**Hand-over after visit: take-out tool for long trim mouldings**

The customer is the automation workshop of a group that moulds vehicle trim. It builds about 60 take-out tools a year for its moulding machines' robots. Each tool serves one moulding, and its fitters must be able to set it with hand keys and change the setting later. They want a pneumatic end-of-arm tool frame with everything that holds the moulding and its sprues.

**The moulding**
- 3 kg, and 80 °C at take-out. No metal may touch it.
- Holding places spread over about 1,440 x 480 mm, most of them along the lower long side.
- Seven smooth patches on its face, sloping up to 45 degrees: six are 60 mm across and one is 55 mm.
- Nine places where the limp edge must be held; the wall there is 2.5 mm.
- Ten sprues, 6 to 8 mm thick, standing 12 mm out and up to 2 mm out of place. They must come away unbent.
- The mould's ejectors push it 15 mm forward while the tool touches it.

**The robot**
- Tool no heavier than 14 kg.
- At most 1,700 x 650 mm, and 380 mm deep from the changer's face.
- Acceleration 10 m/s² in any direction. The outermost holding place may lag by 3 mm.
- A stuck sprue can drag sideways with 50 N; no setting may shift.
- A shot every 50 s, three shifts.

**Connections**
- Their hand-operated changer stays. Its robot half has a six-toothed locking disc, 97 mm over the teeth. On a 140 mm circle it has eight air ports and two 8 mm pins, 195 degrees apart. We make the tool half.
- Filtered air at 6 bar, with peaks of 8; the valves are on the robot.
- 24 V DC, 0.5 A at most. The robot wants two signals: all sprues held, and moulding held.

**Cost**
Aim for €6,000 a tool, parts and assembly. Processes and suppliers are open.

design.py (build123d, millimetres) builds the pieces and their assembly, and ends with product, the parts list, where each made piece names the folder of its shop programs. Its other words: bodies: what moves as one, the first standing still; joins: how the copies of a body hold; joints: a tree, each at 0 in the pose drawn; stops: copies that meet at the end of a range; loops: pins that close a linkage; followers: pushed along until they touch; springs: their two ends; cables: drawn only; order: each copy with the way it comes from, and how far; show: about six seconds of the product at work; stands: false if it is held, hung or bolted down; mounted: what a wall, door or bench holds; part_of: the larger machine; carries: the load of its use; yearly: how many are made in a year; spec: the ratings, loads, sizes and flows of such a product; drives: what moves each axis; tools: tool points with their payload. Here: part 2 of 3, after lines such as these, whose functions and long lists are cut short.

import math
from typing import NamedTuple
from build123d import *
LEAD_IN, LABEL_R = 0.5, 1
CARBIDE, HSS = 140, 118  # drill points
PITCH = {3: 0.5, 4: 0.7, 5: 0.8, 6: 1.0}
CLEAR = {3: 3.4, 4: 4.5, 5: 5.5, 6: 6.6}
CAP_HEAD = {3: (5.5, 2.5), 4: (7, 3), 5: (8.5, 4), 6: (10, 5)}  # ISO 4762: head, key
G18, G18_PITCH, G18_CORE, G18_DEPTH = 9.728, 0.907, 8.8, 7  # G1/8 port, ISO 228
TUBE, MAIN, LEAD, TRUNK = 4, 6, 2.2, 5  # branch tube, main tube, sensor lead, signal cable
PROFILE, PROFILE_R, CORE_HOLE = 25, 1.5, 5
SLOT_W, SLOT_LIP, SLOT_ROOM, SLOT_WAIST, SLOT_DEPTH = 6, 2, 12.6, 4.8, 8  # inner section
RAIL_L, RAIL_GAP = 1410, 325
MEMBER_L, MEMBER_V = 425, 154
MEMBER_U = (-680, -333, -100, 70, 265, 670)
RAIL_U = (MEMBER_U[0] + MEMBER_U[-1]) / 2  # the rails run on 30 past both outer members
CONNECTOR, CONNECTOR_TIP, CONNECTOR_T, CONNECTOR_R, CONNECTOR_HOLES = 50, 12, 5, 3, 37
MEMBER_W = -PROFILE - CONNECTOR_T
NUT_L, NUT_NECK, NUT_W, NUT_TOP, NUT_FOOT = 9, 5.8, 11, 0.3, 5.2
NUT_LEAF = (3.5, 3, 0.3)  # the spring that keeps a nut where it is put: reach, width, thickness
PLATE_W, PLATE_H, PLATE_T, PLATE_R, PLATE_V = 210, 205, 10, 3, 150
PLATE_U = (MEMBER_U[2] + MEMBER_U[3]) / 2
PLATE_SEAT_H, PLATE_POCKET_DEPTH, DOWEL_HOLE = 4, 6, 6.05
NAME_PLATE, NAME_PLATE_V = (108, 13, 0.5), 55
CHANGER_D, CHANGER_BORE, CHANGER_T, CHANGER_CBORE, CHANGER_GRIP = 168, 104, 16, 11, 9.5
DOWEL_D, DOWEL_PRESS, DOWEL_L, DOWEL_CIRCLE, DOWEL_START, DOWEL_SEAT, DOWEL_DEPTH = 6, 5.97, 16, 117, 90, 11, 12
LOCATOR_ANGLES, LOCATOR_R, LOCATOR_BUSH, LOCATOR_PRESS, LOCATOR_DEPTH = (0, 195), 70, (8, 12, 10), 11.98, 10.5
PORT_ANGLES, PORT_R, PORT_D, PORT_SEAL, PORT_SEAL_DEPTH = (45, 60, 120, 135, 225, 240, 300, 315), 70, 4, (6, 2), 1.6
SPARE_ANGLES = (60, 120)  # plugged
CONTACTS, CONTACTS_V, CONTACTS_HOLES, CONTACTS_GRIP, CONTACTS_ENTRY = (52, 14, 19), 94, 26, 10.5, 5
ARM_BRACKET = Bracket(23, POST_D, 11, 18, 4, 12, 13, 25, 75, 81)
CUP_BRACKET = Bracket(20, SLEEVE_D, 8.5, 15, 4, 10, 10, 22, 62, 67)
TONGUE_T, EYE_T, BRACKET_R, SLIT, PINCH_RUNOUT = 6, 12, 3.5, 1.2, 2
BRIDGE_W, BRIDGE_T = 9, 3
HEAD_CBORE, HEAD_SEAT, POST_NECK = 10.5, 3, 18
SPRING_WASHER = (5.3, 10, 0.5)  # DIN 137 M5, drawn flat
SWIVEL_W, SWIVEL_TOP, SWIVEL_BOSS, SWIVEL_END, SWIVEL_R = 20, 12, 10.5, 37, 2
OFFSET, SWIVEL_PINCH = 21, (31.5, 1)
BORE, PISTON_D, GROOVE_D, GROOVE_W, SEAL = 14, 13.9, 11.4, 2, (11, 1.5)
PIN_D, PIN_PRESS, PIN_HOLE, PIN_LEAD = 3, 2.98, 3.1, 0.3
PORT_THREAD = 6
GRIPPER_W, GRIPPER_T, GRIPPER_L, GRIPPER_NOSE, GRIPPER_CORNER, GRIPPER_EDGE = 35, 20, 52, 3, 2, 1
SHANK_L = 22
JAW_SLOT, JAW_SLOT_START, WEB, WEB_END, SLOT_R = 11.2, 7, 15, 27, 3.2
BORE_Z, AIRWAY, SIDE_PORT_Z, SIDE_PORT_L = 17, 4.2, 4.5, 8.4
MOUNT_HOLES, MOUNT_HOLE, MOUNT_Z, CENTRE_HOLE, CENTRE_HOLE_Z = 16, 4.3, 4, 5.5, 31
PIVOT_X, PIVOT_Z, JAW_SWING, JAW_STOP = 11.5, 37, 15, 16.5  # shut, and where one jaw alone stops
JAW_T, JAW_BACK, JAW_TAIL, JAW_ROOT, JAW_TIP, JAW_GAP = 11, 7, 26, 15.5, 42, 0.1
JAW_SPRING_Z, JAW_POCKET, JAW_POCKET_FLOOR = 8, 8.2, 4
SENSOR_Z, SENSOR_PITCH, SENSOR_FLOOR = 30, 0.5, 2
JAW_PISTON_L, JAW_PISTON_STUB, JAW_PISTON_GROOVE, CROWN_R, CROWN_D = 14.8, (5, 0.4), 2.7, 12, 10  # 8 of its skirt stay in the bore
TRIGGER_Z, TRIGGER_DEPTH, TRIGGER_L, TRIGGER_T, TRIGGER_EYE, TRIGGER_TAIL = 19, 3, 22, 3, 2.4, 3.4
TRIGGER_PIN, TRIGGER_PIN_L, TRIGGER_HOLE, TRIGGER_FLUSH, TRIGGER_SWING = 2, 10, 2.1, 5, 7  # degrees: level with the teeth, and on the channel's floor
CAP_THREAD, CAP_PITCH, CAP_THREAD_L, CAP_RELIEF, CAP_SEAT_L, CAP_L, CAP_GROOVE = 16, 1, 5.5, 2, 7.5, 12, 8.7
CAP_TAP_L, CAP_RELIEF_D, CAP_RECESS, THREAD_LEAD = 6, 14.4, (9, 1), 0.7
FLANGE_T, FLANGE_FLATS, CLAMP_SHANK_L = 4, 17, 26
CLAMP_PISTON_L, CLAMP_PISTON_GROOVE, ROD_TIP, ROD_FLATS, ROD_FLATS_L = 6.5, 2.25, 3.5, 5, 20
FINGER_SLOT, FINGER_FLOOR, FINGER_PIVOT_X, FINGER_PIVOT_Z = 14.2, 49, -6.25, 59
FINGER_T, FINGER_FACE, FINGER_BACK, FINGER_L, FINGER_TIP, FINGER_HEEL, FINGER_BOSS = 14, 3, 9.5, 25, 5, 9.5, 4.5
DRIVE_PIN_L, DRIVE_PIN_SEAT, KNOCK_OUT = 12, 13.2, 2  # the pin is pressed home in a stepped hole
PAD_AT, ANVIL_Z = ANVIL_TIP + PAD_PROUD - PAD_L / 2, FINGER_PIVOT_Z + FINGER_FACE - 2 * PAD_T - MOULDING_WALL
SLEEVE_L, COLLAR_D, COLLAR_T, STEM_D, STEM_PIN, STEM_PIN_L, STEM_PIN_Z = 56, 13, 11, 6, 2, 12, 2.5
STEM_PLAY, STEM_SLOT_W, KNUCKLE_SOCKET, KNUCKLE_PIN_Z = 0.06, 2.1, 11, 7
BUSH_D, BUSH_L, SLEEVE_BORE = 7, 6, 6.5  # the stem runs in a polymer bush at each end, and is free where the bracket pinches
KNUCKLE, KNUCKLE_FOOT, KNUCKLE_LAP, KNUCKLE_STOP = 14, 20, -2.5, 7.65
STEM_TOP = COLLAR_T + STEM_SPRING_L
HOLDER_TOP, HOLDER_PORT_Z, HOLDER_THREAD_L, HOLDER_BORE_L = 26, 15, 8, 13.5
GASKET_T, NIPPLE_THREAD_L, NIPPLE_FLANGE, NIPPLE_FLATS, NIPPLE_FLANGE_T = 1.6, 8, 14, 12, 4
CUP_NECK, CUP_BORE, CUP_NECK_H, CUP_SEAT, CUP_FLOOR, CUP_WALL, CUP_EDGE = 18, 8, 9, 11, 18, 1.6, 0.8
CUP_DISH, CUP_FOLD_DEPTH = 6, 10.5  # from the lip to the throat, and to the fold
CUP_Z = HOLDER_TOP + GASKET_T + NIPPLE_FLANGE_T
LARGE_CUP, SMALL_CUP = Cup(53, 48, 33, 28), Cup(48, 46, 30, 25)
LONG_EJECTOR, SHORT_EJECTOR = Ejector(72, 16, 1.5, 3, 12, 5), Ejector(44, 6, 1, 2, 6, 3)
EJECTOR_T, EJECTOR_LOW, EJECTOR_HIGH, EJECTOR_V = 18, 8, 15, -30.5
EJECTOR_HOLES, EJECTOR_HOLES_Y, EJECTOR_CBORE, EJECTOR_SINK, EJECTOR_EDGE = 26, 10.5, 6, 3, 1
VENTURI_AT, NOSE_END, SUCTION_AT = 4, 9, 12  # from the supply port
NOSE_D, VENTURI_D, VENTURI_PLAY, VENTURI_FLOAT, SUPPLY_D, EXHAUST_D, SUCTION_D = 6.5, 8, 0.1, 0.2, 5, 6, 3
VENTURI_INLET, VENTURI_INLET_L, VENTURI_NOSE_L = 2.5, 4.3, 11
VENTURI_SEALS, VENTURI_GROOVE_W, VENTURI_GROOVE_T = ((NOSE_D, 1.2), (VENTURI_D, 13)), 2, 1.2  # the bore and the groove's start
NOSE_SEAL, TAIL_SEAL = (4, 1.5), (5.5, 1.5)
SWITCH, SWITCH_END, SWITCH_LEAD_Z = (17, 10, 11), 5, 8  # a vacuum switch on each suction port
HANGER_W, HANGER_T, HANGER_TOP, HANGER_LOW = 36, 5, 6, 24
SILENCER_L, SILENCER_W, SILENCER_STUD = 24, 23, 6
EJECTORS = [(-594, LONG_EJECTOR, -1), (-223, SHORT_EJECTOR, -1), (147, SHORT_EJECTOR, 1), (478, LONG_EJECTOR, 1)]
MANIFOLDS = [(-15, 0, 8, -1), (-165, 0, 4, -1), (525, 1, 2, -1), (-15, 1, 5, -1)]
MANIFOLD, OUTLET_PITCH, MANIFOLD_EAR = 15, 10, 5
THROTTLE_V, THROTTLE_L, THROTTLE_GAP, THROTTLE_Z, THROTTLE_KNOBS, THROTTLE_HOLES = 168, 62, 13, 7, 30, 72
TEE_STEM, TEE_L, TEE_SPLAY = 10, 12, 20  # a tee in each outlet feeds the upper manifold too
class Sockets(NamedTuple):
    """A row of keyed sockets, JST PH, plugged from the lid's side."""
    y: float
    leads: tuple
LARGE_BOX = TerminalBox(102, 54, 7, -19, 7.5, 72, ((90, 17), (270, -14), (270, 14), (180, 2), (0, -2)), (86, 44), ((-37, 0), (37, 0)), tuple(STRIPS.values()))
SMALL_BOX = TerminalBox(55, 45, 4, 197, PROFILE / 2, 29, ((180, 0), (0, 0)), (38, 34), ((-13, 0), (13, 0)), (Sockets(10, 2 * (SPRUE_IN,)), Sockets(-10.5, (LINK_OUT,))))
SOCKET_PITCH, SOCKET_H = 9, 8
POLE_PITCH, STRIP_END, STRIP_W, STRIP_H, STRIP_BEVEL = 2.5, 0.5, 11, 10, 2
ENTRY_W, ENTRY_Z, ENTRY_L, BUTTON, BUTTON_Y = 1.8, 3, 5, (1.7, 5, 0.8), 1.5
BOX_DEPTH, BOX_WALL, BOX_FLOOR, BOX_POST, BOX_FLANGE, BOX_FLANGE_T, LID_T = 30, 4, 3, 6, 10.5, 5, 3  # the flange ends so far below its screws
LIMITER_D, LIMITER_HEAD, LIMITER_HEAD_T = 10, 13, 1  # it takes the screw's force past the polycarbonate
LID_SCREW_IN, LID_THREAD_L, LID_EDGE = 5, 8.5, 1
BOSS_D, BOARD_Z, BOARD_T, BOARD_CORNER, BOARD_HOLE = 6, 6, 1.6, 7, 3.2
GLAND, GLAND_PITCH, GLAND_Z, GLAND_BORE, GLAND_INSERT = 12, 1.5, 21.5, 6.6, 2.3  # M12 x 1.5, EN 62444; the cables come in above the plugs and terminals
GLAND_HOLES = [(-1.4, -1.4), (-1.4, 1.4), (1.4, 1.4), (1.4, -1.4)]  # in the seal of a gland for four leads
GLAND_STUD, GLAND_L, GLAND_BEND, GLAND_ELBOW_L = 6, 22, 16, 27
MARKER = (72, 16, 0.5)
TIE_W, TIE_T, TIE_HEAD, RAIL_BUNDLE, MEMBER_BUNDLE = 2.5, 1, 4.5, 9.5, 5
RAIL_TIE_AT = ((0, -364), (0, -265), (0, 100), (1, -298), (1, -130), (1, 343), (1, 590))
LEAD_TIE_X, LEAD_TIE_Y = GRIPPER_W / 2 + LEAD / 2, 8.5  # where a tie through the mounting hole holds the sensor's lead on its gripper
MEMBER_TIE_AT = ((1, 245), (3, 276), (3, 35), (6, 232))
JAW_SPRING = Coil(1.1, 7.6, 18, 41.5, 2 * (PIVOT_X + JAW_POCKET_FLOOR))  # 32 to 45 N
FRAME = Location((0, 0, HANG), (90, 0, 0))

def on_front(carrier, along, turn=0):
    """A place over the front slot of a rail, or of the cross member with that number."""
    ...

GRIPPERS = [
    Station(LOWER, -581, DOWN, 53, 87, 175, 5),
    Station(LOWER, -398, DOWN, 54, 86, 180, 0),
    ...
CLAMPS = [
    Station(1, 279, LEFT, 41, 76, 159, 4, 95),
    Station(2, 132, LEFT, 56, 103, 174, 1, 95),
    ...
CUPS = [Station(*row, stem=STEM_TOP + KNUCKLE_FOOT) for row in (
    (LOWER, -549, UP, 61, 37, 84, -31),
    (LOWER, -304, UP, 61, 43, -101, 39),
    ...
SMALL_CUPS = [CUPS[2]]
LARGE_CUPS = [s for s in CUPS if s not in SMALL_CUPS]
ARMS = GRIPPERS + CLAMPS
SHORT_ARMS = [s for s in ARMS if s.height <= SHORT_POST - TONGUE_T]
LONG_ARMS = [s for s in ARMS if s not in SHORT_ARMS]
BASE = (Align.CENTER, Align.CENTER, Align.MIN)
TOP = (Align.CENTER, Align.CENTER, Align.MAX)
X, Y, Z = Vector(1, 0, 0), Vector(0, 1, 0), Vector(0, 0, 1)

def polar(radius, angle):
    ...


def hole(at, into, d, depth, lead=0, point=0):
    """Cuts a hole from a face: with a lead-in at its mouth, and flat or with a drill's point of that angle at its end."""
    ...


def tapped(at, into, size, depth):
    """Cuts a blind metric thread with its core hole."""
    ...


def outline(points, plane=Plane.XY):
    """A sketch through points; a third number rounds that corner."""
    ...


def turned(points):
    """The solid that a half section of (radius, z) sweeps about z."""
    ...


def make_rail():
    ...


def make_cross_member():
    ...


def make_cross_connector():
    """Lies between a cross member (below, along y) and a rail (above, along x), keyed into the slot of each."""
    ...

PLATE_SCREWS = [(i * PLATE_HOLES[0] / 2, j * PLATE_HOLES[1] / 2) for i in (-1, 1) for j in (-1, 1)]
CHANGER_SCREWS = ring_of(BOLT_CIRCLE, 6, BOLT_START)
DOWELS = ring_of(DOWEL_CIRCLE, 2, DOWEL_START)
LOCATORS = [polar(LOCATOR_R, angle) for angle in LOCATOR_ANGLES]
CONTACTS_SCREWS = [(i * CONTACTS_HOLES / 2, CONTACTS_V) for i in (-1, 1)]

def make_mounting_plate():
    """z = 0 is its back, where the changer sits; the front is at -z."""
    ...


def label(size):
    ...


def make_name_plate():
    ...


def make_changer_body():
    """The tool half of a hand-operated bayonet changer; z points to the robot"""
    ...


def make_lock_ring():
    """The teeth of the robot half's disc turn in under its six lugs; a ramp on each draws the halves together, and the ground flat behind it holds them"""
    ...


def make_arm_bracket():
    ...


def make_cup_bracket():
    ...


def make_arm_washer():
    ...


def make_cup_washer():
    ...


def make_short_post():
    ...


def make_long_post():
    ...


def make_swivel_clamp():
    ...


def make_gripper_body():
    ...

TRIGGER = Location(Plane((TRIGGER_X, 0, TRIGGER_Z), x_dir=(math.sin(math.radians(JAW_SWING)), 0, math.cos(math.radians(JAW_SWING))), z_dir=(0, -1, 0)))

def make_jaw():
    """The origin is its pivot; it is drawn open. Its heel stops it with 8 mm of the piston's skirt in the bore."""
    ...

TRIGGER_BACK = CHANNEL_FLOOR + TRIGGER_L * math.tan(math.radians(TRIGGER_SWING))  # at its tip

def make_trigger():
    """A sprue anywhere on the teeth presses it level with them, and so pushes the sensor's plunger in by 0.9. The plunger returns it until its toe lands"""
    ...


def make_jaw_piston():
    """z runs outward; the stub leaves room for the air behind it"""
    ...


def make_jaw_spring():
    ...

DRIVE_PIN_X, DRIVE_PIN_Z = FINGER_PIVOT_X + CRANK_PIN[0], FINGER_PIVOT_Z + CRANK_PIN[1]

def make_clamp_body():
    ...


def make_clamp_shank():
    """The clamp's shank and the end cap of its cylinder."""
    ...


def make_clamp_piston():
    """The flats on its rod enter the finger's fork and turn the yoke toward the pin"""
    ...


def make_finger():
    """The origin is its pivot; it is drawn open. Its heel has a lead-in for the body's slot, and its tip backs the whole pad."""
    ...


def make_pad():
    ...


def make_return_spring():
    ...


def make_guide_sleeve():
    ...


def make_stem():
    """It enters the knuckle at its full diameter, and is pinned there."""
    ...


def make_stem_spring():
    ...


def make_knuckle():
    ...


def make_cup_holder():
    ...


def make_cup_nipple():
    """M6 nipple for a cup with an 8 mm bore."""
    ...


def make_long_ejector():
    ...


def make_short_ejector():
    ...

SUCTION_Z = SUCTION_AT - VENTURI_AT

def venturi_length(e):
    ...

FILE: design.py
def venturi(e):
    """Nozzle, suction chamber, mixing tube and diffuser in one cartridge. It slides in on two O-rings, and the silencer keeps it there"""
    nose, r, length = (NOSE_D - VENTURI_PLAY) / 2, (VENTURI_D - VENTURI_PLAY) / 2, venturi_length(e)
    with BuildPart() as part:
        add(turned([(0, 0), (nose - PIN_LEAD, 0), (nose, PIN_LEAD), (nose, VENTURI_NOSE_L), (r - LEAD_IN, VENTURI_NOSE_L), (r, VENTURI_NOSE_L + LEAD_IN), (r, length),
                    (e.outlet / 2, length), (e.mixer / 2, length - e.cone), (0, length - e.cone)]))
        for bore, z in VENTURI_SEALS:
            with Locations((0, 0, z)):
                add(washer(bore - 2 * VENTURI_GROOVE_T, bore, VENTURI_GROOVE_W), mode=Mode.SUBTRACT)
        hole((0, 0, 0), Z, VENTURI_INLET, VENTURI_INLET_L, point=CARBIDE)
        hole((0, 0, 0), Z, e.nozzle, SUCTION_Z)  # a sonic nozzle: a flare behind its throat is too fine to bore
        hole((0, 0, length), -Z, e.mixer, length - SUCTION_Z - 1, point=CARBIDE)
        hole((-r, 0, SUCTION_Z), X, SUCTION_D, 2 * r)
    return part.part


def make_venturi():
    return venturi(SHORT_EJECTOR)


def make_long_venturi():
    return venturi(LONG_EJECTOR)


HANGER_THREADS = [(side * EJECTOR_HOLES / 2, EJECTOR_V + EJECTOR_HOLES_Y) for side in (-1, 1)]


def make_ejector_hanger():
    """The origin is on the rail's back slot"""
    with BuildPart() as part:
        with BuildSketch():
            with Locations((0, HANGER_TOP)):
                RectangleRounded(HANGER_W, HANGER_TOP + HANGER_LOW, 2, align=(Align.CENTER, Align.MAX))
            with GridLocations(ARM_BRACKET.slots, 0, 2, 1):
                Circle(CLEAR[4] / 2, mode=Mode.SUBTRACT)
            with Locations(*HANGER_THREADS):
                Circle(3 / 2, mode=Mode.SUBTRACT)
        extrude(amount=HANGER_T)
    return part.part


# ---------------------------------------------------------------- terminal boxes
def lid_screws(b):
    return [(i * (b.width / 2 - LID_SCREW_IN), j * (b.height / 2 - LID_SCREW_IN)) for i in (-1, 1) for j in (-1, 1)]


def flange_screws(b):
    return [(i * b.flange_holes / 2, -b.height / 2 - b.stand) for i in (-1, 1)]


def gland_places(b):
    """z points out of the wall."""
    return [Rot(0, 0, angle) * Location(((b.height if angle % 180 else b.width) / 2, along, GLAND_Z), (0, 90, 0)) for angle, along in b.glands]


def box_room(b):
    x, y, p = b.width / 2 - BOX_WALL, b.height / 2 - BOX_WALL, BOX_POST
    quarter = [(x, y - p, 3.2), (x - p, y - p, 2.5), (x - p, y, 3.2)]
    half = quarter + [(-u, v, r) for u, v, r in reversed(quarter)]
    return outline(half + [(-u, -v, r) for u, v, r in half])


def terminal_box(b):
    """A moulded stock enclosure, which comes with the glands' threads cut."""
    with BuildPart() as part:
        with BuildSketch():
            with Locations((0, b.height / 2)):
                RectangleRounded(b.width, b.height + b.stand + BOX_FLANGE, b.corner, align=(Align.CENTER, Align.MAX))
        extrude(amount=BOX_FLANGE_T)
        with BuildSketch():
            RectangleRounded(b.width, b.height, b.corner)
        extrude(amount=BOX_DEPTH)
        extrude(Pos(0, 0, BOX_FLOOR) * box_room(b), BOX_DEPTH, dir=Z, mode=Mode.SUBTRACT)
        with Locations(*b.board_holes, (0, 0)):
            Cylinder(BOSS_D / 2, BOARD_Z, align=BASE)
        with Locations(*b.board_holes):
            Hole(3 / 2)
        with Locations(*flange_screws(b)):
            Hole(LIMITER_D / 2)
        for at in lid_screws(b):
            tapped((*at, BOX_DEPTH), -Z, 3, LID_THREAD_L)
        for place in gland_places(b):
            hole(place.position, -place.z_axis.direction, GLAND, BOX_WALL + 1)
    return part.part


def make_box_bush():
    """It stands on the rail's lips, and its head only keeps the box's flange down."""
    r, head, top = (LIMITER_D - 0.2) / 2, LIMITER_HEAD / 2, BOX_FLANGE_T + LIMITER_HEAD_T
    with BuildPart() as part:
        add(turned([(0, 0), (r - PIN_LEAD, 0), (r, PIN_LEAD), (r, BOX_FLANGE_T), (head, BOX_FLANGE_T), (head, top), (0, top)]))
        Hole(CLEAR[4] / 2)
    return part.part


def lid(b):
    with BuildPart() as part:
        with BuildSketch():
            RectangleRounded(b.width, b.height, b.corner)
            with Locations(*lid_screws(b)):
                Circle(CLEAR[3] / 2, mode=Mode.SUBTRACT)
        extrude(amount=LID_T)
        chamfer(part.faces().sort_by(Axis.Z)[-1].outer_wire().edges(), LID_EDGE)
    return part.part


def board_corners(b):
    x, y, c = b.board[0] / 2, b.board[1] / 2, BOARD_CORNER
    return [(x, c - y), (x, y - c), (x - c, y), (c - x, y), (-x, y - c), (-x, c - y), (c - x, -y), (x - c, -y)]


def board(b):
    with BuildPart() as part:
        extrude(outline(board_corners(b)), BOARD_T, dir=Z)
        with Locations(*b.board_holes):
            Hole(BOARD_HOLE / 2)
    return part.part


def poles(row):
    return sum(lead.poles for lead in row.leads)


def lead_spots(row):
    """x of the middle of each lead's poles."""
    if isinstance(row, Sockets):
        return [SOCKET_PITCH * (k - (len(row.leads) - 1) / 2) for k in range(len(row.leads))]
    return [POLE_PITCH * (sum(other.poles for other in row.leads[:k]) + (lead.poles - poles(row)) / 2) for k, lead in enumerate(row.leads)]


def terminal_strip(row):
    """Its cores come in from -y, and a button over each pole frees them; the solder pins are left out"""
    half, count = STRIP_W / 2, poles(row)
    with BuildPart() as part:
        extrude(outline([(-half, 0), (half, 0), (half, STRIP_H), (STRIP_BEVEL - half, STRIP_H), (-half, STRIP_H - STRIP_BEVEL)], Plane.YZ), count * POLE_PITCH / 2 + STRIP_END, both=True)
        with Locations((0, BUTTON_Y, STRIP_H)):
            with GridLocations(POLE_PITCH, 0, count, 1):
                Box(*BUTTON, align=BASE)
        with BuildSketch(Plane.XZ.offset(half)):
            with Locations((0, ENTRY_Z)):
                with GridLocations(POLE_PITCH, 0, count, 1):
                    Rectangle(ENTRY_W, ENTRY_W)
        extrude(amount=-ENTRY_L, mode=Mode.SUBTRACT)
    return part.part


def make_large_board():
    return board(LARGE_BOX)


def make_small_board():
    return board(SMALL_BOX)


def make_marker_strip():
    return label(MARKER)


# ---------------------------------------------------------------- bought parts
def cap_screw(size, length):
    head, key = CAP_HEAD[size]
    tip = min(0.12 * size, 0.6)
    with BuildPart() as part:
        add(turned([(0, -length), (size / 2 - tip, -length), (size / 2, tip - length), (size / 2, 0), (head / 2, 0), (head / 2, 0.9 * size), (0.45 * head, size), (0, size)]))
        with BuildSketch(Plane.XY.offset(size)):
            RegularPolygon(key / 2, 6, major_radius=False)
        extrude(amount=-0.55 * size, mode=Mode.SUBTRACT)
    return part.part


def port_plug(d, length):
    with BuildPart() as part:
        add(turned([(0, -length), (d / 2 - 0.6, -length), (d / 2, 0.6 - length), (d / 2, 0), (0, 0)]))
        with BuildSketch():
            RegularPolygon(d / 4, 6, major_radius=False)
        extrude(amount=-0.4 * length, mode=Mode.SUBTRACT)
    return part.part


def dowel(d, length):
    c = d / 10
    return turned([(0, 0), (d / 2 - c, 0), (d / 2, c), (d / 2, length - c), (d / 2 - c, length), (0, length)])


def spring_pin(d, length):
    """Drawn as it sits in its hole."""
    with BuildPart() as part:
        add(dowel(d, length))
        Hole(0.3 * d)
        Box(d / 10, d, length, align=(Align.CENTER, Align.MIN, Align.MIN), mode=Mode.SUBTRACT)
    return part.part


def washer(bore, outside, thickness):
    return turned([(bore / 2, 0), (outside / 2, 0), (outside / 2, thickness), (bore / 2, thickness)])


def bush(bore, outside, length):
    with BuildPart() as part:
        add(washer(bore, outside, length))
        chamfer(part.edges().filter_by(GeomType.CIRCLE), (outside - bore) / 8)
    return part.part


def o_ring(bore, cord):
    with BuildPart() as part:
        Torus((bore + cord) / 2, cord / 2)
    return part.part


def channel_nut(size, spacing=0):
    """For the profile's 6 mm slot, along x; z = 0 is the profile's face."""
    side = [(NUT_NECK / 2, -NUT_TOP), (NUT_NECK / 2, -SLOT_LIP), (NUT_W / 2, -SLOT_LIP), (NUT_W / 2, -SLOT_LIP - 1.2), (NUT_NECK / 2 + 0.5, -NUT_FOOT)]
    with BuildPart() as part:
        extrude(outline(side + [(-y, z) for y, z in reversed(side)], Plane.YZ), (NUT_L + spacing) / 2, both=True)
        end, (reach, width, t) = (NUT_L + spacing) / 2, NUT_LEAF
        extrude(outline([(end - 1, 1 - NUT_FOOT), (end + reach, -SLOT_DEPTH), (end + reach, t - SLOT_DEPTH), (end - 1, 1 + t - NUT_FOOT)], Plane.XZ), width / 2, both=True)
        with Locations(*[(x, 0) for x in {-spacing / 2, spacing / 2}]):
            Hole(size / 2)
    return part.part


class Fitting(NamedTuple):
    """A push-in fitting; z = 0 is the underside of its hexagon."""
    form: str
    tube: float
    thread: float
    stud: float
    spanner: float
    bore: float


STRAIGHT, ELBOW, BRANCH = (Fitting(form, TUBE, 5, 4, 8, 2.5) for form in ("straight", "elbow", "branch"))
SUPPLY_FITTING, PORT_FITTING = Fitting("straight", MAIN, 5, 4, 10, 2.5), Fitting("straight", MAIN, G18, 6, 12, 4)
SOCKET_L, SOCKET_FLOOR = {TUBE: 13, MAIN: 16}, 3
ELBOW_H, ELBOW_D, Y_SPREAD, Y_H = 16, 11, 9, 10


def socket(place, tube):
    """Adds a push-in socket with its release collar; it opens along the place's z."""
    length, r = SOCKET_L[tube], tube / 2 + 2.25
    with Locations(place):
        add(turned([(0, 0), (r, 0), (r, length - 2.5), (r - 1.2, length - 2.5), (r - 1.2, length - 1.2), (r, length - 1.2), (r, length), (0, length)]))
    hole((place * Pos(0, 0, SOCKET_FLOOR)).position, place.z_axis.direction, tube + 0.1, length)


def fitting_sockets(f):
    return {"straight": [Pos(0, 0, 1)], "elbow": [Location((2, 0, ELBOW_H), (0, 90, 0))], "branch": [Pos(side * Y_SPREAD / 2, 0, Y_H - 1) for side in (-1, 1)]}[f.form]


def fitting(f):
    with BuildPart() as part:
        Cylinder(f.thread / 2, f.stud, align=TOP)
        with BuildSketch():
            RegularPolygon(f.spanner / 2, 6, major_radius=False)
        extrude(amount=3.5)
        if f.form == "elbow":
            add(turned([(0, 0), (3.5, 0), (3.5, 6), (ELBOW_D / 2, 7), (ELBOW_D / 2, ELBOW_H + ELBOW_D / 2, 3), (0, ELBOW_H + ELBOW_D / 2)]))
        if f.form == "branch":
            with BuildSketch(Plane.XY.offset(3.5)):
                SlotCenterToCenter(Y_SPREAD, Y_SPREAD)
            extrude(amount=Y_H - 3.5)
        for place in fitting_sockets(f):
            socket(place, f.tube)
        hole((0, 0, -f.stud), Z, f.bore, f.stud + {"straight": 5, "elbow": ELBOW_H + 1.5, "branch": 7}[f.form])
        if f.form == "elbow":
            hole((0, 0, ELBOW_H), X, f.bore - 0.1, 6)
        if f.form == "branch":
            hole((-Y_SPREAD / 2 - 1.5, 0, 6.5), X, f.bore + 0.4, Y_SPREAD + 3)
            for side in (-1, 1):
                hole((side * Y_SPREAD / 2, 0, 6), Z, f.bore - 0.1, 8)
    return part.part


def suction_cup(c):
    """A shallow dish over one fold, which stays behind the lip; z = 0 is the end of its neck."""
    neck, fold, throat, lip, w = CUP_NECK / 2, c.fold / 2, c.throat / 2, c.lip / 2, CUP_WALL
    fold_z, throat_z = c.height - CUP_FOLD_DEPTH, c.height - CUP_DISH
    with BuildPart() as part:
        with BuildSketch(Plane.XZ):
            with BuildLine():
                Polyline((CUP_FLOOR / 2, CUP_SEAT), (CUP_BORE / 2, CUP_SEAT), (CUP_BORE / 2, 0), (neck, 0), (neck, CUP_NECK_H))
                Spline((neck, CUP_NECK_H), (fold, fold_z), tangents=((1, 0), (0, 1)), tangent_scalars=(1, 0.5))
                Spline((fold, fold_z), (throat + 2 * w, throat_z), tangents=((0, 1), (0, 1)), tangent_scalars=(1.2, 0.6))
                Spline((throat + 2 * w, throat_z), (lip, c.height - CUP_EDGE), tangents=((0, 1), (1, 1)), tangent_scalars=(0.3, 1))
                Polyline((lip, c.height - CUP_EDGE), (lip, c.height), (lip - CUP_EDGE, c.height))
                Spline((throat, throat_z), (lip - CUP_EDGE, c.height), tangents=((0, 1), (1, 1)), tangent_scalars=(0.5, 0.6))
                Spline((fold - w, fold_z), (throat, throat_z), tangents=((0, 1), (0, 1)), tangent_scalars=(0.5, 1))
                Spline((CUP_FLOOR / 2, CUP_SEAT), (fold - w, fold_z), tangents=((1, 0), (0, 1)), tangent_scalars=(1, 0.3))
            make_face()
        revolve(axis=Axis.Z)
    return part.part


def manifold_sockets(count, side):
    """The inlet, at that side's end, then the outlets; all open along +y."""
    return [Location((side * (count / 2 - k) * OUTLET_PITCH, -2, MANIFOLD / 2), (-90, 0, 0)) for k in range(count + 1)]


def manifold_screws(count):
    return [(side * (count * OUTLET_PITCH / 2 + 11), 0) for side in (-1, 1)]


def manifold(count, side):
    length = count * OUTLET_PITCH + 12
    with BuildPart() as part:
        with BuildSketch():
            RectangleRounded(length + 20, 11, 3)
        extrude(amount=MANIFOLD_EAR)
        with Locations((0, -2, 0)):
            Box(length, MANIFOLD, MANIFOLD, align=BASE)
        for k, place in enumerate(manifold_sockets(count, side)):
            socket(place, TUBE if k else MAIN)
            hole(place.position, place.z_axis.direction, 3, 4)
        hole((3 - length / 2, -2, MANIFOLD / 2), X, 4.6, length - 6)
        with Locations(*manifold_screws(count)):
            Hole(CLEAR[4] / 2)
    return part.part


def throttle_sockets(side):
    """The inlet above and the outlet below."""
    x, end = side * THROTTLE_GAP / 2, THROTTLE_L / 2 - SOCKET_L[MAIN]
    return [Location((x, end, THROTTLE_Z), (-90, 0, 0)), Location((x, -end, THROTTLE_Z), (90, 0, 0))]


def throttle():
    """Two in-line speed controllers on one foot, each with a needle for closing and one for opening."""
    with BuildPart() as part:
        with BuildSketch():
            RectangleRounded(10, THROTTLE_HOLES + 10, 3)
        extrude(amount=1.5)
        Box(PROFILE - 1, THROTTLE_KNOBS + 10, 2 * THROTTLE_Z, align=BASE)
        for side in (-1, 1):
            for place in throttle_sockets(side):
                socket(place, MAIN)
            hole((side * THROTTLE_GAP / 2, -THROTTLE_L / 2, THROTTLE_Z), Y, 4, THROTTLE_L)
        with Locations((0, 0, 2 * THROTTLE_Z)):
            with GridLocations(THROTTLE_GAP, THROTTLE_KNOBS, 2, 2):
                Hole(2, 3)
        with GridLocations(0, THROTTLE_HOLES, 1, 2):
            Hole(CLEAR[4] / 2, 1.5)
    return part.part


TEE_SOCKETS = [Pos(0, 0, TEE_STEM + TEE_L - SOCKET_FLOOR), Location((2, 0, TEE_STEM + TEE_L / 2), (0, 90, 0))]


def stem_tee():
    """Its stem is drawn as it sits in a socket, whose mouth is z = 0."""
    with BuildPart() as part:
        add(turned([(0, SOCKET_FLOOR - SOCKET_L[MAIN]), (MAIN / 2 + 0.05, SOCKET_FLOOR - SOCKET_L[MAIN]), (MAIN / 2 + 0.05, TEE_STEM), (5.2, TEE_STEM), (5.2, TEE_STEM + TEE_L), (0, TEE_STEM + TEE_L)]))
        for place in TEE_SOCKETS:
            socket(place, MAIN)
        Hole(2)
        hole((0, 0, TEE_STEM + TEE_L / 2), X, 3.8, 6)
    return part.part


def throttle_knob():
    return turned([(0, -3), (2, -3), (2, 0), (4.5, 0), (4.5, 2.5), (2, 2.5), (2, 4), (4, 4), (4, 8, 1), (0, 8)])


def silencer():
    """Along x; its felt lies behind the slots in its end."""
    with BuildPart() as part:
        with Locations((0, (EJECTOR_HIGH - EJECTOR_LOW) / 2, 0)):
            Box(SILENCER_L, SILENCER_W, EJECTOR_T + 2, align=(Align.MIN, Align.CENTER, Align.CENTER))
        fillet(part.edges().filter_by(Axis.X), 2)
        with Locations(Plane.YZ):
            Cylinder(G18 / 2, SILENCER_STUD, align=TOP)
        hole((-SILENCER_STUD, 0, 0), X, EXHAUST_D, SILENCER_STUD + 4)
        with Locations((4, (EJECTOR_HIGH - EJECTOR_LOW) / 2, 0)):
            Box(SILENCER_L - 7, SILENCER_W - 5, EJECTOR_T - 3, align=(Align.MIN, Align.CENTER, Align.CENTER), mode=Mode.SUBTRACT)
        with Locations(*[(SILENCER_L, y, 0) for y in (-2, 3, 8)]):
            Box(8, 2, EJECTOR_T - 6, mode=Mode.SUBTRACT)
    return part.part


def vacuum_switch():
    """It goes between an M5 port and its fitting, and swivels; its lead leaves along x."""
    with BuildPart() as part:
        with Locations((-SWITCH_END, 0, 0)):
            Box(*SWITCH, align=(Align.MIN, Align.CENTER, Align.MIN))
        fillet(part.edges().filter_by(Axis.Z), 2)
        Cylinder(5 / 2, STRAIGHT.stud, align=TOP)
        hole((0, 0, SWITCH[2]), -Z, 5, PORT_THREAD)
        Hole(STRAIGHT.bore / 2)
    return part.part


SENSOR_IN, SENSOR_OUT, PLUNGER_D, PLUNGER_L, PLUNGER_STROKE = 4, 9, 2, 5, 1.4


def sprue_sensor():
    """z = 0 is the face of its lock nut."""
    with BuildPart() as part:
        add(turned([(0, -SENSOR_IN), (2.5, -SENSOR_IN), (2.5, SENSOR_OUT - 2), (1.8, SENSOR_OUT), (0, SENSOR_OUT)]))
        with BuildSketch():
            RegularPolygon(3.5, 6, major_radius=False)
        extrude(amount=2.5)
        hole((0, 0, -SENSOR_IN), Z, PLUNGER_D + 0.06, PLUNGER_TIP + SENSOR_IN + PLUNGER_L + PLUNGER_STROKE)
    return part.part


def plunger_tip():
    """Its z on the sensor, where it touches the trigger's back."""
    a, b = ((TRIGGER * Pos(*p)).position for p in ((0, -TRIGGER_EYE), (TRIGGER_L, TRIGGER_BACK)))
    slope, r = (b.X - a.X) / (b.Z - a.Z), PLUNGER_D / 2
    return a.X + slope * (SENSOR_Z - a.Z) + r * math.hypot(1, slope) - r - JAW_BACK


PLUNGER_TIP = plunger_tip()


def sensor_plunger():
    r = PLUNGER_D / 2
    with BuildPart() as part:
        with Locations((0, 0, PLUNGER_TIP + r)):
            Sphere(r)
            Cylinder(r, PLUNGER_L - r, align=BASE)
    return part.part


def gland(seal_holes):
    with BuildPart() as part:
        add(turned([(0, -GLAND_STUD), (6, -GLAND_STUD), (6, 5.5), (8.35, 5.5), (8.35, 16), (7.9, 17.2), (6, GLAND_L), (0, GLAND_L)]))
        with BuildSketch():
            RegularPolygon(7.5, 6, major_radius=False, rotation=30)
        extrude(amount=3.5)
        with Locations(*seal_holes):
            Hole(GLAND_INSERT / 2)
        hole((0, 0, -GLAND_STUD), Z, GLAND_BORE, GLAND_L)
    return part.part


GLAND_MOUTH = Location((0, GLAND_BEND, GLAND_BEND), (-90, 0, 0))


def elbow_gland():
    """Turns the cable from z toward y."""
    nut, bend = GLAND_ELBOW_L - GLAND_BEND, Axis((0, GLAND_BEND, 0), -X)
    with BuildPart() as part:
        with BuildSketch():
            Circle(GLAND / 2)
        revolve(axis=bend, revolution_arc=90)
        Cylinder(GLAND / 2, GLAND_STUD, align=TOP)
        with BuildSketch():
            RegularPolygon(7.5, 6, major_radius=False, rotation=30)
        extrude(amount=1.5)
        with Locations(GLAND_MOUTH):
            add(turned([(GLAND_BORE / 2, 0), (7.5, 0), (7.5, nut, 4), (GLAND_BORE / 2, nut)]))
        hole((0, 0, -GLAND_STUD), Z, GLAND_BORE, GLAND_STUD)
        with BuildSketch():
            Circle(GLAND_BORE / 2)
        revolve(axis=bend, revolution_arc=90, mode=Mode.SUBTRACT)
    return part.part


def cable_tie(bundle):
    """Round a profile that runs along z, and the bundle on its +y side; the head lies at -x."""
    with BuildPart() as part:
        with BuildSketch():
            with Locations((0, bundle / 2)):
                RectangleRounded(PROFILE + 2 * TIE_T, PROFILE + bundle + 2 * TIE_T, PROFILE_R + TIE_T)
                RectangleRounded(PROFILE, PROFILE + bundle, PROFILE_R, mode=Mode.SUBTRACT)
        extrude(amount=TIE_W / 2, both=True)
        with Locations((-PROFILE / 2 - TIE_T / 2, PROFILE / 2, 0)):
            Box(TIE_HEAD - 1, TIE_HEAD, TIE_HEAD, align=(Align.MAX, Align.CENTER, Align.CENTER))
    return part.part


def lead_tie():
    """Through a gripper's mounting hole, and round the lead that lies along its side."""
    near, far, half = MOUNT_HOLES / 2 + math.sqrt(MOUNT_HOLE**2 - TIE_W**2) / 2, LEAD_TIE_X + LEAD / 2, GRIPPER_T / 2
    with BuildPart() as part:
        extrude(outline([(near - TIE_T, -half - TIE_T, TIE_T), (far + TIE_T, -half - TIE_T, 2), (far + TIE_T, half + TIE_T, 2), (near - TIE_T, half + TIE_T, TIE_T)]), TIE_W / 2, both=True)
        extrude(outline([(near, -half), (far, -half, 1), (far, half, 1), (near, half)]), TIE_W, both=True, mode=Mode.SUBTRACT)
        with Locations((far + TIE_T / 2, 0, 0)):
            Box(TIE_HEAD - 1, TIE_HEAD, TIE_HEAD, align=(Align.MIN, Align.CENTER, Align.CENTER))
    return part.part


def contact_block():
    with BuildPart() as part:
        Box(*CONTACTS, align=BASE)
        fillet(part.edges().filter_by(Axis.Z), 2)
        with Locations((0, 0, CONTACTS[2])):
            with GridLocations(4, 0, 5, 1):
                Cylinder(1.2, 1, align=BASE)
            with GridLocations(CONTACTS_HOLES, 0, 2, 1):
                CounterBoreHole(CLEAR[3] / 2, 3.1, CONTACTS[2] - CONTACTS_GRIP)
        hole((-CONTACTS[0] / 2, 0, CONTACTS_ENTRY), X, TRUNK + 0.2, 8)
    return part.part


# ---------------------------------------------------------------- places
FLIP, ALONG_X, AGAINST_X = Rot(0, 180, 0), Rot(0, 90, 0), Rot(0, -90, 0)
ALONG_Y, AGAINST_Y = Rot(-90, 0, 0), Rot(90, 0, 0)
SIDES = (Rot(0, 0, 0), Rot(0, 0, 180))
CROSSINGS = [FRAME * Pos(u, v, MEMBER_W) for u in MEMBER_U for v in (0, RAIL_GAP)]
MEMBER_NUTS = [c * Location((0, side * CONNECTOR_HOLES / 2, 0), 90) for c in CROSSINGS for side in (-1, 1)]
RAIL_NUTS = [c * Pos(side * CONNECTOR_HOLES / 2, 0, CONNECTOR_T) * FLIP for c in CROSSINGS for side in (-1, 1)]
PLATE = FRAME * Pos(PLATE_U, PLATE_V, MEMBER_W - PROFILE - PLATE_T) * FLIP
PLATE_NUTS = [PLATE * Location((*at, -PLATE_T), 90) for at in PLATE_SCREWS]
CONTACT_BLOCK = PLATE * Pos(0, CONTACTS_V, -PLATE_SEAT_H)
PORT_MOUTHS = {angle: PLATE * Rot(0, 0, angle) * Pos(CHANGER_D / 2, 0, CHANGER_T / 2) * ALONG_X for angle in PORT_ANGLES}
PORT_FITTINGS = [place for angle, place in PORT_MOUTHS.items() if angle not in SPARE_ANGLES]
HANGERS = [FRAME * Pos(u, 0, -PROFILE) * FLIP for u, _, _ in EJECTORS]
EJECTOR_PLACES = [FRAME * Pos(u, EJECTOR_V, EJECTOR_T / 2 - PROFILE) * Rot(0, 90 - 90 * way, 0) * Pos(-e.length / 2, 0, 0) for u, e, way in EJECTORS]
SUPPLY_PORTS, SUCTION_PORTS = ([FRAME * Pos(u + way * (e.supply + x - e.length / 2), EJECTOR_V, -PROFILE) * FLIP * Rot(0, 0, 90 + 90 * way) for u, e, way in EJECTORS] for x in (0, SUCTION_AT))
SUCTION_FITTINGS = [place * Location((0, 0, SWITCH[2]), 90) for place in SUCTION_PORTS]
VENTURIS = [place * Pos(e.supply + VENTURI_AT, 0, 0) * ALONG_X for place, (_, e, _) in zip(EJECTOR_PLACES, EJECTORS)]
NOSE_SEALS, TAIL_SEALS = ([place * Pos(0, 0, z + VENTURI_GROOVE_W / 2) for place in VENTURIS] for _, z in VENTURI_SEALS)
MANIFOLD_PLACES = [FRAME * Pos(u, rail * RAIL_GAP, -PROFILE) * FLIP * Rot(0, 0, 180 * rail) for u, rail, *_ in MANIFOLDS]
MANIFOLD_NUTS = [place * Pos(*at) for place, (_, _, count, _) in zip(MANIFOLD_PLACES, MANIFOLDS) for at in manifold_screws(count)]
THROTTLE = on_front(4, THROTTLE_V)
THROTTLE_NUTS = [THROTTLE * Location((0, side * THROTTLE_HOLES / 2, 0), 90) for side in (-1, 1)]
TEES = [THROTTLE * Pos(side * THROTTLE_GAP / 2, -THROTTLE_L / 2, THROTTLE_Z) * AGAINST_Y * Rot(0, 0, 90 - TEE_SPLAY * side) for side in (-1, 1)]
BOXES = [(b, FRAME * Pos(b.u, RAIL_GAP + b.stand + b.height / 2, 0)) for b in (LARGE_BOX, SMALL_BOX)]
STRIP_PLACES = [BOXES[0][1] * Location((0, row.y, BOARD_Z + BOARD_T), 180 * (row.y < 0)) for row in LARGE_BOX.rows]
BOX_NUTS = [place * Pos(*at) for b, place in BOXES for at in flange_screws(b)]
GLANDS = [place * at for b, place in BOXES for at in gland_places(b)]
BUNDLE_GLANDS, LEAD_GLANDS = ([GLANDS[k] for k in numbers] for numbers in ((1, 2, 3), (4, 5)))
RAIL_TIES = [FRAME * Pos(u, rail * RAIL_GAP, -PROFILE / 2) * Rot(0, 0, 180 * rail) * AGAINST_X for rail, u in RAIL_TIE_AT]
MEMBER_TIES = [on_front(k, v) * Pos(0, 0, -PROFILE / 2) * ALONG_Y * Rot(0, 0, -90) for k, v in MEMBER_TIE_AT]
ELBOW_SEATS = [s.swivel * Pos(0, -HEAD_SEAT, 0) * AGAINST_Y for s in ARMS]
KNUCKLE_SEATS = [s.swivel * Pos(0, -KNUCKLE / 2, 0) * AGAINST_Y for s in CUPS]
JAWS = [s.gripper * side * Pos(PIVOT_X, 0, PIVOT_Z) for s in GRIPPERS for side in SIDES]
JAW_PISTONS = [s.gripper * side * Pos(WEB - JAW_PISTON_L, 0, BORE_Z) * ALONG_X for s in GRIPPERS for side in SIDES]
SENSOR_JAWS = [2 * k + side for k, side in enumerate((1, 1, 1, 1, 1, 0, 1, 1, 1, 1))]
SENSORS = [JAWS[k] * Pos(JAW_BACK, 0, SENSOR_Z) * ALONG_X for k in SENSOR_JAWS]

TRIGGERS = [JAWS[k] * TRIGGER for k in SENSOR_JAWS]
LEAD_TIES = [JAWS[k] * Pos(-PIVOT_X, 0, MOUNT_Z - PIVOT_Z) for k in SENSOR_JAWS]
FINGERS = [s.clamp * Pos(FINGER_PIVOT_X, 0, FINGER_PIVOT_Z) for s in CLAMPS]
AIR_FITTINGS = [s.gripper * Pos(0, 0, -SHANK_L) * FLIP for s in GRIPPERS] + [s.clamp * Pos(0, 0, -FLANGE_T - CLAMP_SHANK_L) * FLIP for s in CLAMPS]
CUP_FITTINGS = [s.swivel * Pos(0, KNUCKLE / 2, HOLDER_PORT_Z) * ALONG_Y * Rot(0, 0, 90) for s in CUPS]


def bracket_of(s):
    return CUP_BRACKET if s.stem else ARM_BRACKET


def pinch_screw(s):
    b = bracket_of(s)
    return s.eye * Pos(-b.pinch_at, -b.eye, 0) * AGAINST_Y


if __name__ == "__main__":
    rail, member, connector = make_rail(), make_cross_member(), make_cross_connector()
    arm_bracket, cup_bracket, arm_washer, cup_washer = make_arm_bracket(), make_cup_bracket(), make_arm_washer(), make_cup_washer()
    short_post, long_post, swivel = make_short_post(), make_long_post(), make_swivel_clamp()
    gripper_body, jaw, jaw_piston, jaw_spring = make_gripper_body(), make_jaw(), make_jaw_piston(), make_jaw_spring()
    clamp_body, clamp_shank, clamp_piston, finger, pad, return_spring = make_clamp_body(), make_clamp_shank(), make_clamp_piston(), make_finger(), make_pad(), make_return_spring()
    sleeve, stem, stem_spring, knuckle, holder, nipple = make_guide_sleeve(), make_stem(), make_stem_spring(), make_knuckle(), make_cup_holder(), make_cup_nipple()
    cup, small_cup = suction_cup(LARGE_CUP), suction_cup(SMALL_CUP)
    long_ejector, short_ejector, long_venturi, short_venturi, hanger = make_long_ejector(), make_short_ejector(), make_long_venturi(), make_venturi(), make_ejector_hanger()
    trigger, box_bush = make_trigger(), make_box_bush()
    screw = {size: cap_screw(*size) for size in ((3, 8), (3, 10), (3, 16), (3, 20), (4, 6), (4, 10), (4, 12), (4, 14), (4, 16), (4, 20), (5, 12), (5, 16), (6, 18))}
    nut_m4, nut_m5, arm_nut, cup_nut = channel_nut(4), channel_nut(5), channel_nut(4, ARM_BRACKET.slots), channel_nut(4, CUP_BRACKET.slots)
    pivot_pin, drive_pin, stem_pin, changer_dowel = dowel(PIN_D, GRIPPER_T), dowel(PIN_D, DRIVE_PIN_L), spring_pin(STEM_PIN, STEM_PIN_L), dowel(DOWEL_D, DOWEL_L)
    seal, port_seal, plug, sensor, muffler = o_ring(*SEAL), o_ring(*PORT_SEAL), port_plug(5, 4), sprue_sensor(), silencer()
    trigger_pin, plunger, switch, tee, spare_plug = spring_pin(TRIGGER_PIN, TRIGGER_PIN_L), sensor_plunger(), vacuum_switch(), stem_tee(), port_plug(G18, PORT_FITTING.stud)
    locator_bush, stem_bush, nose_seal, tail_seal = bush(*LOCATOR_BUSH), bush(STEM_D, BUSH_D, BUSH_L), o_ring(*NOSE_SEAL), o_ring(*TAIL_SEAL)
    straight, elbow, branch, port_fitting, supply_fitting = (fitting(f) for f in (STRAIGHT, ELBOW, BRANCH, PORT_FITTING, SUPPLY_FITTING))
    rail_tie, member_tie, gripper_tie, bundle_gland, lead_gland = cable_tie(RAIL_BUNDLE), cable_tie(MEMBER_BUNDLE), lead_tie(), gland(GLAND_HOLES), gland([(0, 0)])
    knob, gasket, spring_washer = throttle_knob(), washer(6.4, 12, GASKET_T), washer(*SPRING_WASHER)

    assembly = Compound(children=[
        PLATE * make_mounting_plate(),  # Mounting plate-1
        PLATE * Pos(0, NAME_PLATE_V, -PLATE_T) * FLIP * make_name_plate(),  # Name plate-1
        *[place * nut_m5 for place in PLATE_NUTS],  # Plate nut
        *[PLATE * Pos(*at, -PLATE_SEAT_H) * screw[5, 12] for at in PLATE_SCREWS],  # Plate screw
        PLATE * make_changer_body(),  # Changer body-1
        PLATE * make_lock_ring(),  # Lock ring-1
        *[PLATE * Pos(*at, DOWEL_SEAT - DOWEL_L) * changer_dowel for at in DOWELS],  # Changer dowel
        *[PLATE * Pos(*at, CHANGER_GRIP) * screw[6, 18] for at in CHANGER_SCREWS],  # Changer screw
        *[PLATE * Pos(*polar(PORT_R, angle), CHANGER_T - PORT_SEAL_DEPTH + PORT_SEAL[1] / 2) * port_seal for angle in PORT_ANGLES],  # Port seal
        *[place * port_fitting for place in PORT_FITTINGS],  # Port fitting
        *[PORT_MOUTHS[angle] * spare_plug for angle in SPARE_ANGLES],  # Spare plug
        *[PLATE * Pos(*at, CHANGER_T - LOCATOR_BUSH[2]) * locator_bush for at in LOCATORS],  # Locator bush
        CONTACT_BLOCK * contact_block(),  # Contact block-1
        *[PLATE * Pos(*at, CONTACTS_GRIP - PLATE_SEAT_H) * screw[3, 16] for at in CONTACTS_SCREWS],  # Contact screw

        *[FRAME * Pos(RAIL_U, v, -PROFILE / 2) * ALONG_X * rail for v in (0, RAIL_GAP)],  # Rail
        *[FRAME * Pos(u, MEMBER_V, MEMBER_W - PROFILE / 2) * ALONG_Y * member for u in MEMBER_U],  # Cross member
        *[place * connector for place in CROSSINGS],  # Cross connector
        *[place * nut_m4 for place in MEMBER_NUTS + RAIL_NUTS + MANIFOLD_NUTS + BOX_NUTS + THROTTLE_NUTS],  # Channel nut
        *[place * Pos(0, 0, CONNECTOR_T) * screw[4, 10] for place in MEMBER_NUTS + RAIL_NUTS + MANIFOLD_NUTS],  # Frame screw

        *[s.eye * arm_bracket for s in ARMS],  # Arm bracket
        *[s.seat * Pos(0, 0, TONGUE_T) * arm_washer for s in ARMS],  # Arm washer
        *[place * arm_nut for place in [s.seat for s in ARMS] + HANGERS],  # Arm nut
        *[s.eye * cup_bracket for s in CUPS],  # Cup bracket
        *[s.seat * Pos(0, 0, TONGUE_T) * cup_washer for s in CUPS],  # Cup washer
        *[s.seat * cup_nut for s in CUPS],  # Cup nut
        *[s.seat * side * Pos(bracket_of(s).slots / 2, 0, TONGUE_T + BRIDGE_T) * screw[4, 14] for s in ARMS + CUPS for side in SIDES],  # Bracket screw
        *[pinch_screw(s) * screw[4, 20] for s in ARMS],  # Post pinch screw
        *[s.post * short_post for s in SHORT_ARMS],  # Short post
        *[s.post * long_post for s in LONG_ARMS],  # Long post
        *[s.swivel * swivel for s in ARMS],  # Swivel clamp
        *[place * spring_washer for place in ELBOW_SEATS + KNUCKLE_SEATS],  # Spring washer
        *[place * Pos(0, 0, SPRING_WASHER[2]) * screw[5, 16] for place in ELBOW_SEATS],  # Elbow screw
        *[s.swivel * Pos(-SWIVEL_W / 2, *SWIVEL_PINCH) * AGAINST_X * screw[4, 20] for s in ARMS],  # Shank pinch screw
        *[place * straight for place in AIR_FITTINGS + SUCTION_FITTINGS[:1]],  # Straight fitting

        *[s.gripper * gripper_body for s in GRIPPERS],  # Gripper body
        *[place * jaw for place in JAWS],  # Jaw
        *[place * jaw_piston for place in JAW_PISTONS],  # Jaw piston
        *[place * Pos(0, 0, JAW_PISTON_GROOVE + GROOVE_W / 2) * seal for place in JAW_PISTONS],  # Jaw piston seal
        *[s.gripper * Pos(-JAW_SPRING.fitted / 2, 0, PIVOT_Z + JAW_SPRING_Z) * ALONG_X * jaw_spring for s in GRIPPERS],  # Jaw spring
        *[place * Pos(0, -GRIPPER_T / 2, 0) * ALONG_Y * pivot_pin for place in JAWS + FINGERS],  # Pivot pin
        *[place * plug for place in [s.gripper * Pos(0, -GRIPPER_T / 2, SIDE_PORT_Z) * AGAINST_Y for s in GRIPPERS] + [p * Pos(0, 0, -EJECTOR_T) * FLIP for p in SUCTION_PORTS + SUPPLY_PORTS]],  # Port plug
        *[place * sensor for place in SENSORS],  # Sprue sensor
        *[place * plunger for place in SENSORS],  # Sensor plunger
        *[place * Pos(0, 0, -TRIGGER_T / 2) * trigger for place in TRIGGERS],  # Trigger
        *[place * Pos(0, 0, -TRIGGER_PIN_L / 2) * trigger_pin for place in TRIGGERS],  # Trigger pin
        *[place * gripper_tie for place in LEAD_TIES],  # Lead tie

        *[s.clamp * clamp_body for s in CLAMPS],  # Clamp body
        *[s.clamp * clamp_shank for s in CLAMPS],  # Clamp shank
        *[s.clamp * Pos(0, 0, CAP_GROOVE + GROOVE_W / 2) * seal for s in CLAMPS],  # Shank seal
        *[s.clamp * Pos(0, 0, CAP_L) * clamp_piston for s in CLAMPS],  # Clamp piston
        *[s.clamp * Pos(0, 0, CAP_L + CLAMP_PISTON_GROOVE + GROOVE_W / 2) * seal for s in CLAMPS],  # Clamp piston seal
        *[s.clamp * Pos(0, 0, CAP_L + CLAMP_PISTON_L) * return_spring for s in CLAMPS],  # Return spring
        *[s.clamp * Pos(DRIVE_PIN_X, -DRIVE_PIN_L / 2, DRIVE_PIN_Z) * ALONG_Y * drive_pin for s in CLAMPS],  # Drive pin
        *[place * finger for place in FINGERS],  # Finger
        *[place * pad for place in [p * Pos(FINGER_FACE, 0, PAD_AT + FINGER_PIVOT_X) * AGAINST_X for p in FINGERS] + [s.clamp * Pos(-PAD_AT, 0, ANVIL_Z) for s in CLAMPS]],  # Pad

        *[pinch_screw(s) * screw[4, 16] for s in CUPS],  # Sleeve pinch screw
        *[s.post * sleeve for s in CUPS],  # Guide sleeve
        *[s.post * Pos(0, 0, z) * stem_bush for s in CUPS for z in (COLLAR_T - BUSH_L, -SLEEVE_L)],  # Stem bush
        *[s.post * Pos(0, -STEM_PIN_L / 2, z) * ALONG_Y * stem_pin for z in (STEM_PIN_Z, STEM_TOP + KNUCKLE_PIN_Z) for s in CUPS],  # Stem pin
        *[s.post * stem for s in CUPS],  # Stem
        *[s.post * Pos(0, 0, COLLAR_T) * stem_spring for s in CUPS],  # Stem spring
        *[s.hinge * knuckle for s in CUPS],  # Knuckle
        *[s.swivel * holder for s in CUPS],  # Cup holder
        *[place * Pos(0, 0, SPRING_WASHER[2]) * screw[5, 12] for place in KNUCKLE_SEATS],  # Knuckle screw
        *[place * elbow for place in CUP_FITTINGS],  # Elbow fitting
        *[s.swivel * Pos(0, 0, HOLDER_TOP) * gasket for s in CUPS],  # Nipple gasket
        *[s.swivel * Pos(0, 0, HOLDER_TOP + GASKET_T) * nipple for s in CUPS],  # Cup nipple
        *[s.swivel * Pos(0, 0, CUP_Z) * cup for s in LARGE_CUPS],  # Cup
        *[s.swivel * Pos(0, 0, CUP_Z) * small_cup for s in SMALL_CUPS],  # Small cup

        *[place * hanger for place in HANGERS],  # Ejector hanger
        *[place * side * Pos(ARM_BRACKET.slots / 2, 0, HANGER_T) * screw[4, 10] for place in HANGERS for side in SIDES],  # Hanger screw
        *[place * long_ejector for place in EJECTOR_PLACES[::3]],  # Long ejector
        *[place * short_ejector for place in EJECTOR_PLACES[1:3]],  # Short ejector
        *[place * Pos(*at, EJECTOR_SINK - EJECTOR_T) * FLIP * screw[3, 20] for place in HANGERS for at in HANGER_THREADS],  # Ejector screw
        *[place * long_venturi for place in VENTURIS[::3]],  # Long venturi
        *[place * short_venturi for place in VENTURIS[1:3]],  # Venturi
        *[place * nose_seal for place in NOSE_SEALS],  # Nose seal
        *[place * tail_seal for place in TAIL_SEALS],  # Tail seal
        *[place * Pos(e.length, 0, 0) * muffler for place, (_, e, _) in zip(EJECTOR_PLACES, EJECTORS)],  # Silencer
        *[place * switch for place in SUCTION_PORTS],  # Vacuum switch
        *[place * supply_fitting for place in SUPPLY_PORTS],  # Supply fitting
        *[place * branch for place in SUCTION_FITTINGS[1:]],  # Branch fitting
        MANIFOLD_PLACES[0] * manifold(*MANIFOLDS[0][2:]),  # Lower gripper manifold-1
        MANIFOLD_PLACES[1] * manifold(*MANIFOLDS[1][2:]),  # Lower clamp manifold-1
        MANIFOLD_PLACES[2] * manifold(*MANIFOLDS[2][2:]),  # Upper gripper manifold-1
        MANIFOLD_PLACES[3] * manifold(*MANIFOLDS[3][2:]),  # Upper clamp manifold-1
        THROTTLE * throttle(),  # Speed controller-1
        *[THROTTLE * Pos(i * THROTTLE_GAP / 2, j * THROTTLE_KNOBS / 2, 2 * THROTTLE_Z) * knob for i in (-1, 1) for j in (-1, 1)],  # Speed controller knob
        *[place * Pos(0, 0, 1.5) * screw[4, 6] for place in THROTTLE_NUTS],  # Controller screw
        *[place * tee for place in TEES],  # Controller tee

        BOXES[0][1] * terminal_box(LARGE_BOX),  # Large box-1
        BOXES[1][1] * terminal_box(SMALL_BOX),  # Small box-1
        *[place * box_bush for place in BOX_NUTS],  # Box bush
        *[place * Pos(0, 0, BOX_FLANGE_T + LIMITER_HEAD_T) * screw[4, 12] for place in BOX_NUTS],  # Box screw
        BOXES[0][1] * Pos(0, 0, BOARD_Z) * make_large_board(),  # Large board-1
        BOXES[1][1] * Pos(0, 0, BOARD_Z) * make_small_board(),  # Small board-1
        STRIP_PLACES[0] * terminal_strip(LARGE_BOX.rows[0]),  # Lower terminal strip-1
        STRIP_PLACES[1] * terminal_strip(LARGE_BOX.rows[1]),  # Upper terminal strip-1
        BOXES[0][1] * Pos(0, 0, BOX_DEPTH) * lid(LARGE_BOX),  # Large lid-1
        BOXES[1][1] * Pos(0, 0, BOX_DEPTH) * lid(SMALL_BOX),  # Small lid-1
        BOXES[0][1] * Pos(0, 0, BOX_DEPTH + LID_T) * make_marker_strip(),  # Marker strip-1
        *[place * Pos(*at, BOARD_Z + BOARD_T) * screw[3, 8] for b, place in BOXES for at in b.board_holes],  # Board screw
        *[place * Pos(*at, BOX_DEPTH + LID_T) * screw[3, 10] for b, place in BOXES for at in lid_screws(b)],  # Lid screw
        GLANDS[0] * elbow_gland(),  # Elbow gland-1
        *[place * bundle_gland for place in BUNDLE_GLANDS],  # Gland
        GLANDS[6] * gland([(-1.4, 0), (1.4, 0)]),  # Twin gland-1
        *[place * lead_gland for place in LEAD_GLANDS],  # Lead gland
        *[place * rail_tie for place in RAIL_TIES],  # Rail tie
        *[place * member_tie for place in MEMBER_TIES],  # Member tie
    ])

# ---------------------------------------------------------------- product
def point(place, x=0, y=0, z=0):
    return list((place * Pos(x, y, z)).position)


def way(place, x=0, y=0, z=0):
    return list((place * Pos(x, y, z)).position - place.position)


def copies(piece, first, last=None):
    return [f"{piece}-{k}" for k in range(first, (last or first) + 1)]


def made(name, material, finish, **more):
    return {name: {"folder": name.lower().replace(" ", "_"), "material": material, "finish": finish, **more}}


def thread(male, d, pitch, start, end):
    return {"male": male, "d": d, "pitch": pitch, "from": list(start), "to": list(end)}


def nut(size, spacing=0):
    holes = sorted({-spacing / 2, spacing / 2})
    return {"bought": f"channel nut with leaf spring for slot 6, {len(holes)} x M{size}" + f" at {spacing} mm" * bool(spacing), "material": "steel", "finish": "zinc steel",
            "threads": [thread(False, size, PITCH[size], (x, 0, -NUT_TOP), (x, 0, -NUT_FOOT)) for x in holes]}


def push_in(f, grams):
    # On the changer's curved rim a flat seal would leak: R1/8 (ISO 7-1) seals in its taper thread, which is drawn parallel
    return {"bought": f"push-in fitting, {f.form}, {'R1/8 with sealant' if f.thread == G18 else 'M5 with seal'}, {f.tube} mm tube", "finish": "black plastic", "grams": grams,
            "threads": [thread(True, f.thread, PITCH.get(f.thread, G18_PITCH), (0, 0, 0), (0, 0, -f.stud))]}


def enclosure(b):
    threads = [thread(False, 3, PITCH[3], (*at, BOX_DEPTH), (*at, BOX_DEPTH - LID_THREAD_L)) for at in lid_screws(b)]
    threads += [thread(False, 3, PITCH[3], (*at, BOARD_Z), (*at, 0)) for at in b.board_holes]
    threads += [thread(False, GLAND, GLAND_PITCH, point(place), point(place, z=-BOX_WALL)) for place in gland_places(b)]
    return {"bought": f"clear flanged enclosure {b.width} x {b.height} x {BOX_DEPTH}, with {len(b.glands)} entries M12 x 1.5", "material": "PC", "finish": "clear", "threads": threads}


ALUMINIUM, HARD_ALUMINIUM, BLACK, BRIGHT = "aluminium 6061-T6", "aluminium 7075-T6", "#1b1d22 anodised aluminium", "aluminium"
MANIFOLD_NAMES = ("Lower gripper manifold", "Lower clamp manifold", "Upper gripper manifold", "Upper clamp manifold")
SENSOR = "sprung plunger sensor M5 x 0.5, switches at 0.4 mm, PNP, 24 V 10 mA, with lead"
pieces = {
    **made("Rail", "aluminium 6063-T6", BRIGHT), **made("Cross member", "aluminium 6063-T6", BRIGHT),
    **made("Cross connector", ALUMINIUM, BLACK), **made("Mounting plate", ALUMINIUM, BLACK), **made("Name plate", "aluminium 5052-H32", BRIGHT),
    **made("Changer body", ALUMINIUM, BLACK), **made("Lock ring", "alloy steel 42CrMo4", "blackened steel"),
    **made("Arm bracket", HARD_ALUMINIUM, BLACK), **made("Cup bracket", HARD_ALUMINIUM, BLACK),
    **made("Arm washer", "stainless steel 304", "stainless steel"), **made("Cup washer", "stainless steel 304", "stainless steel"),
    **made("Short post", ALUMINIUM, BLACK), **made("Long post", ALUMINIUM, BLACK), **made("Swivel clamp", ALUMINIUM, BLACK),
    **made("Gripper body", ALUMINIUM, BLACK), **made("Jaw", HARD_ALUMINIUM, BRIGHT), **made("Jaw piston", HARD_ALUMINIUM, BRIGHT),
    **made("Trigger", "stainless steel 304", "stainless steel"),
    **made("Jaw spring", "spring steel", "steel"), **made("Return spring", "spring steel", "steel"), **made("Stem spring", "spring steel", "blackened steel"),
    **made("Clamp body", ALUMINIUM, BLACK, threads=[thread(False, CAP_THREAD, CAP_PITCH, (0, 0, 0), (0, 0, CAP_TAP_L))]),
    **made("Clamp shank", ALUMINIUM, BLACK, threads=[thread(True, CAP_THREAD, CAP_PITCH, (0, 0, CAP_RELIEF), (0, 0, CAP_THREAD_L))]),
    **made("Clamp piston", HARD_ALUMINIUM, BRIGHT), **made("Finger", HARD_ALUMINIUM, BLACK), **made("Pad", "rubber NBR", "#a32c35 rubber"),
    **made("Guide sleeve", HARD_ALUMINIUM, BRIGHT), **made("Stem", "stainless steel 420", "stainless steel"), **made("Knuckle", ALUMINIUM, BLACK),
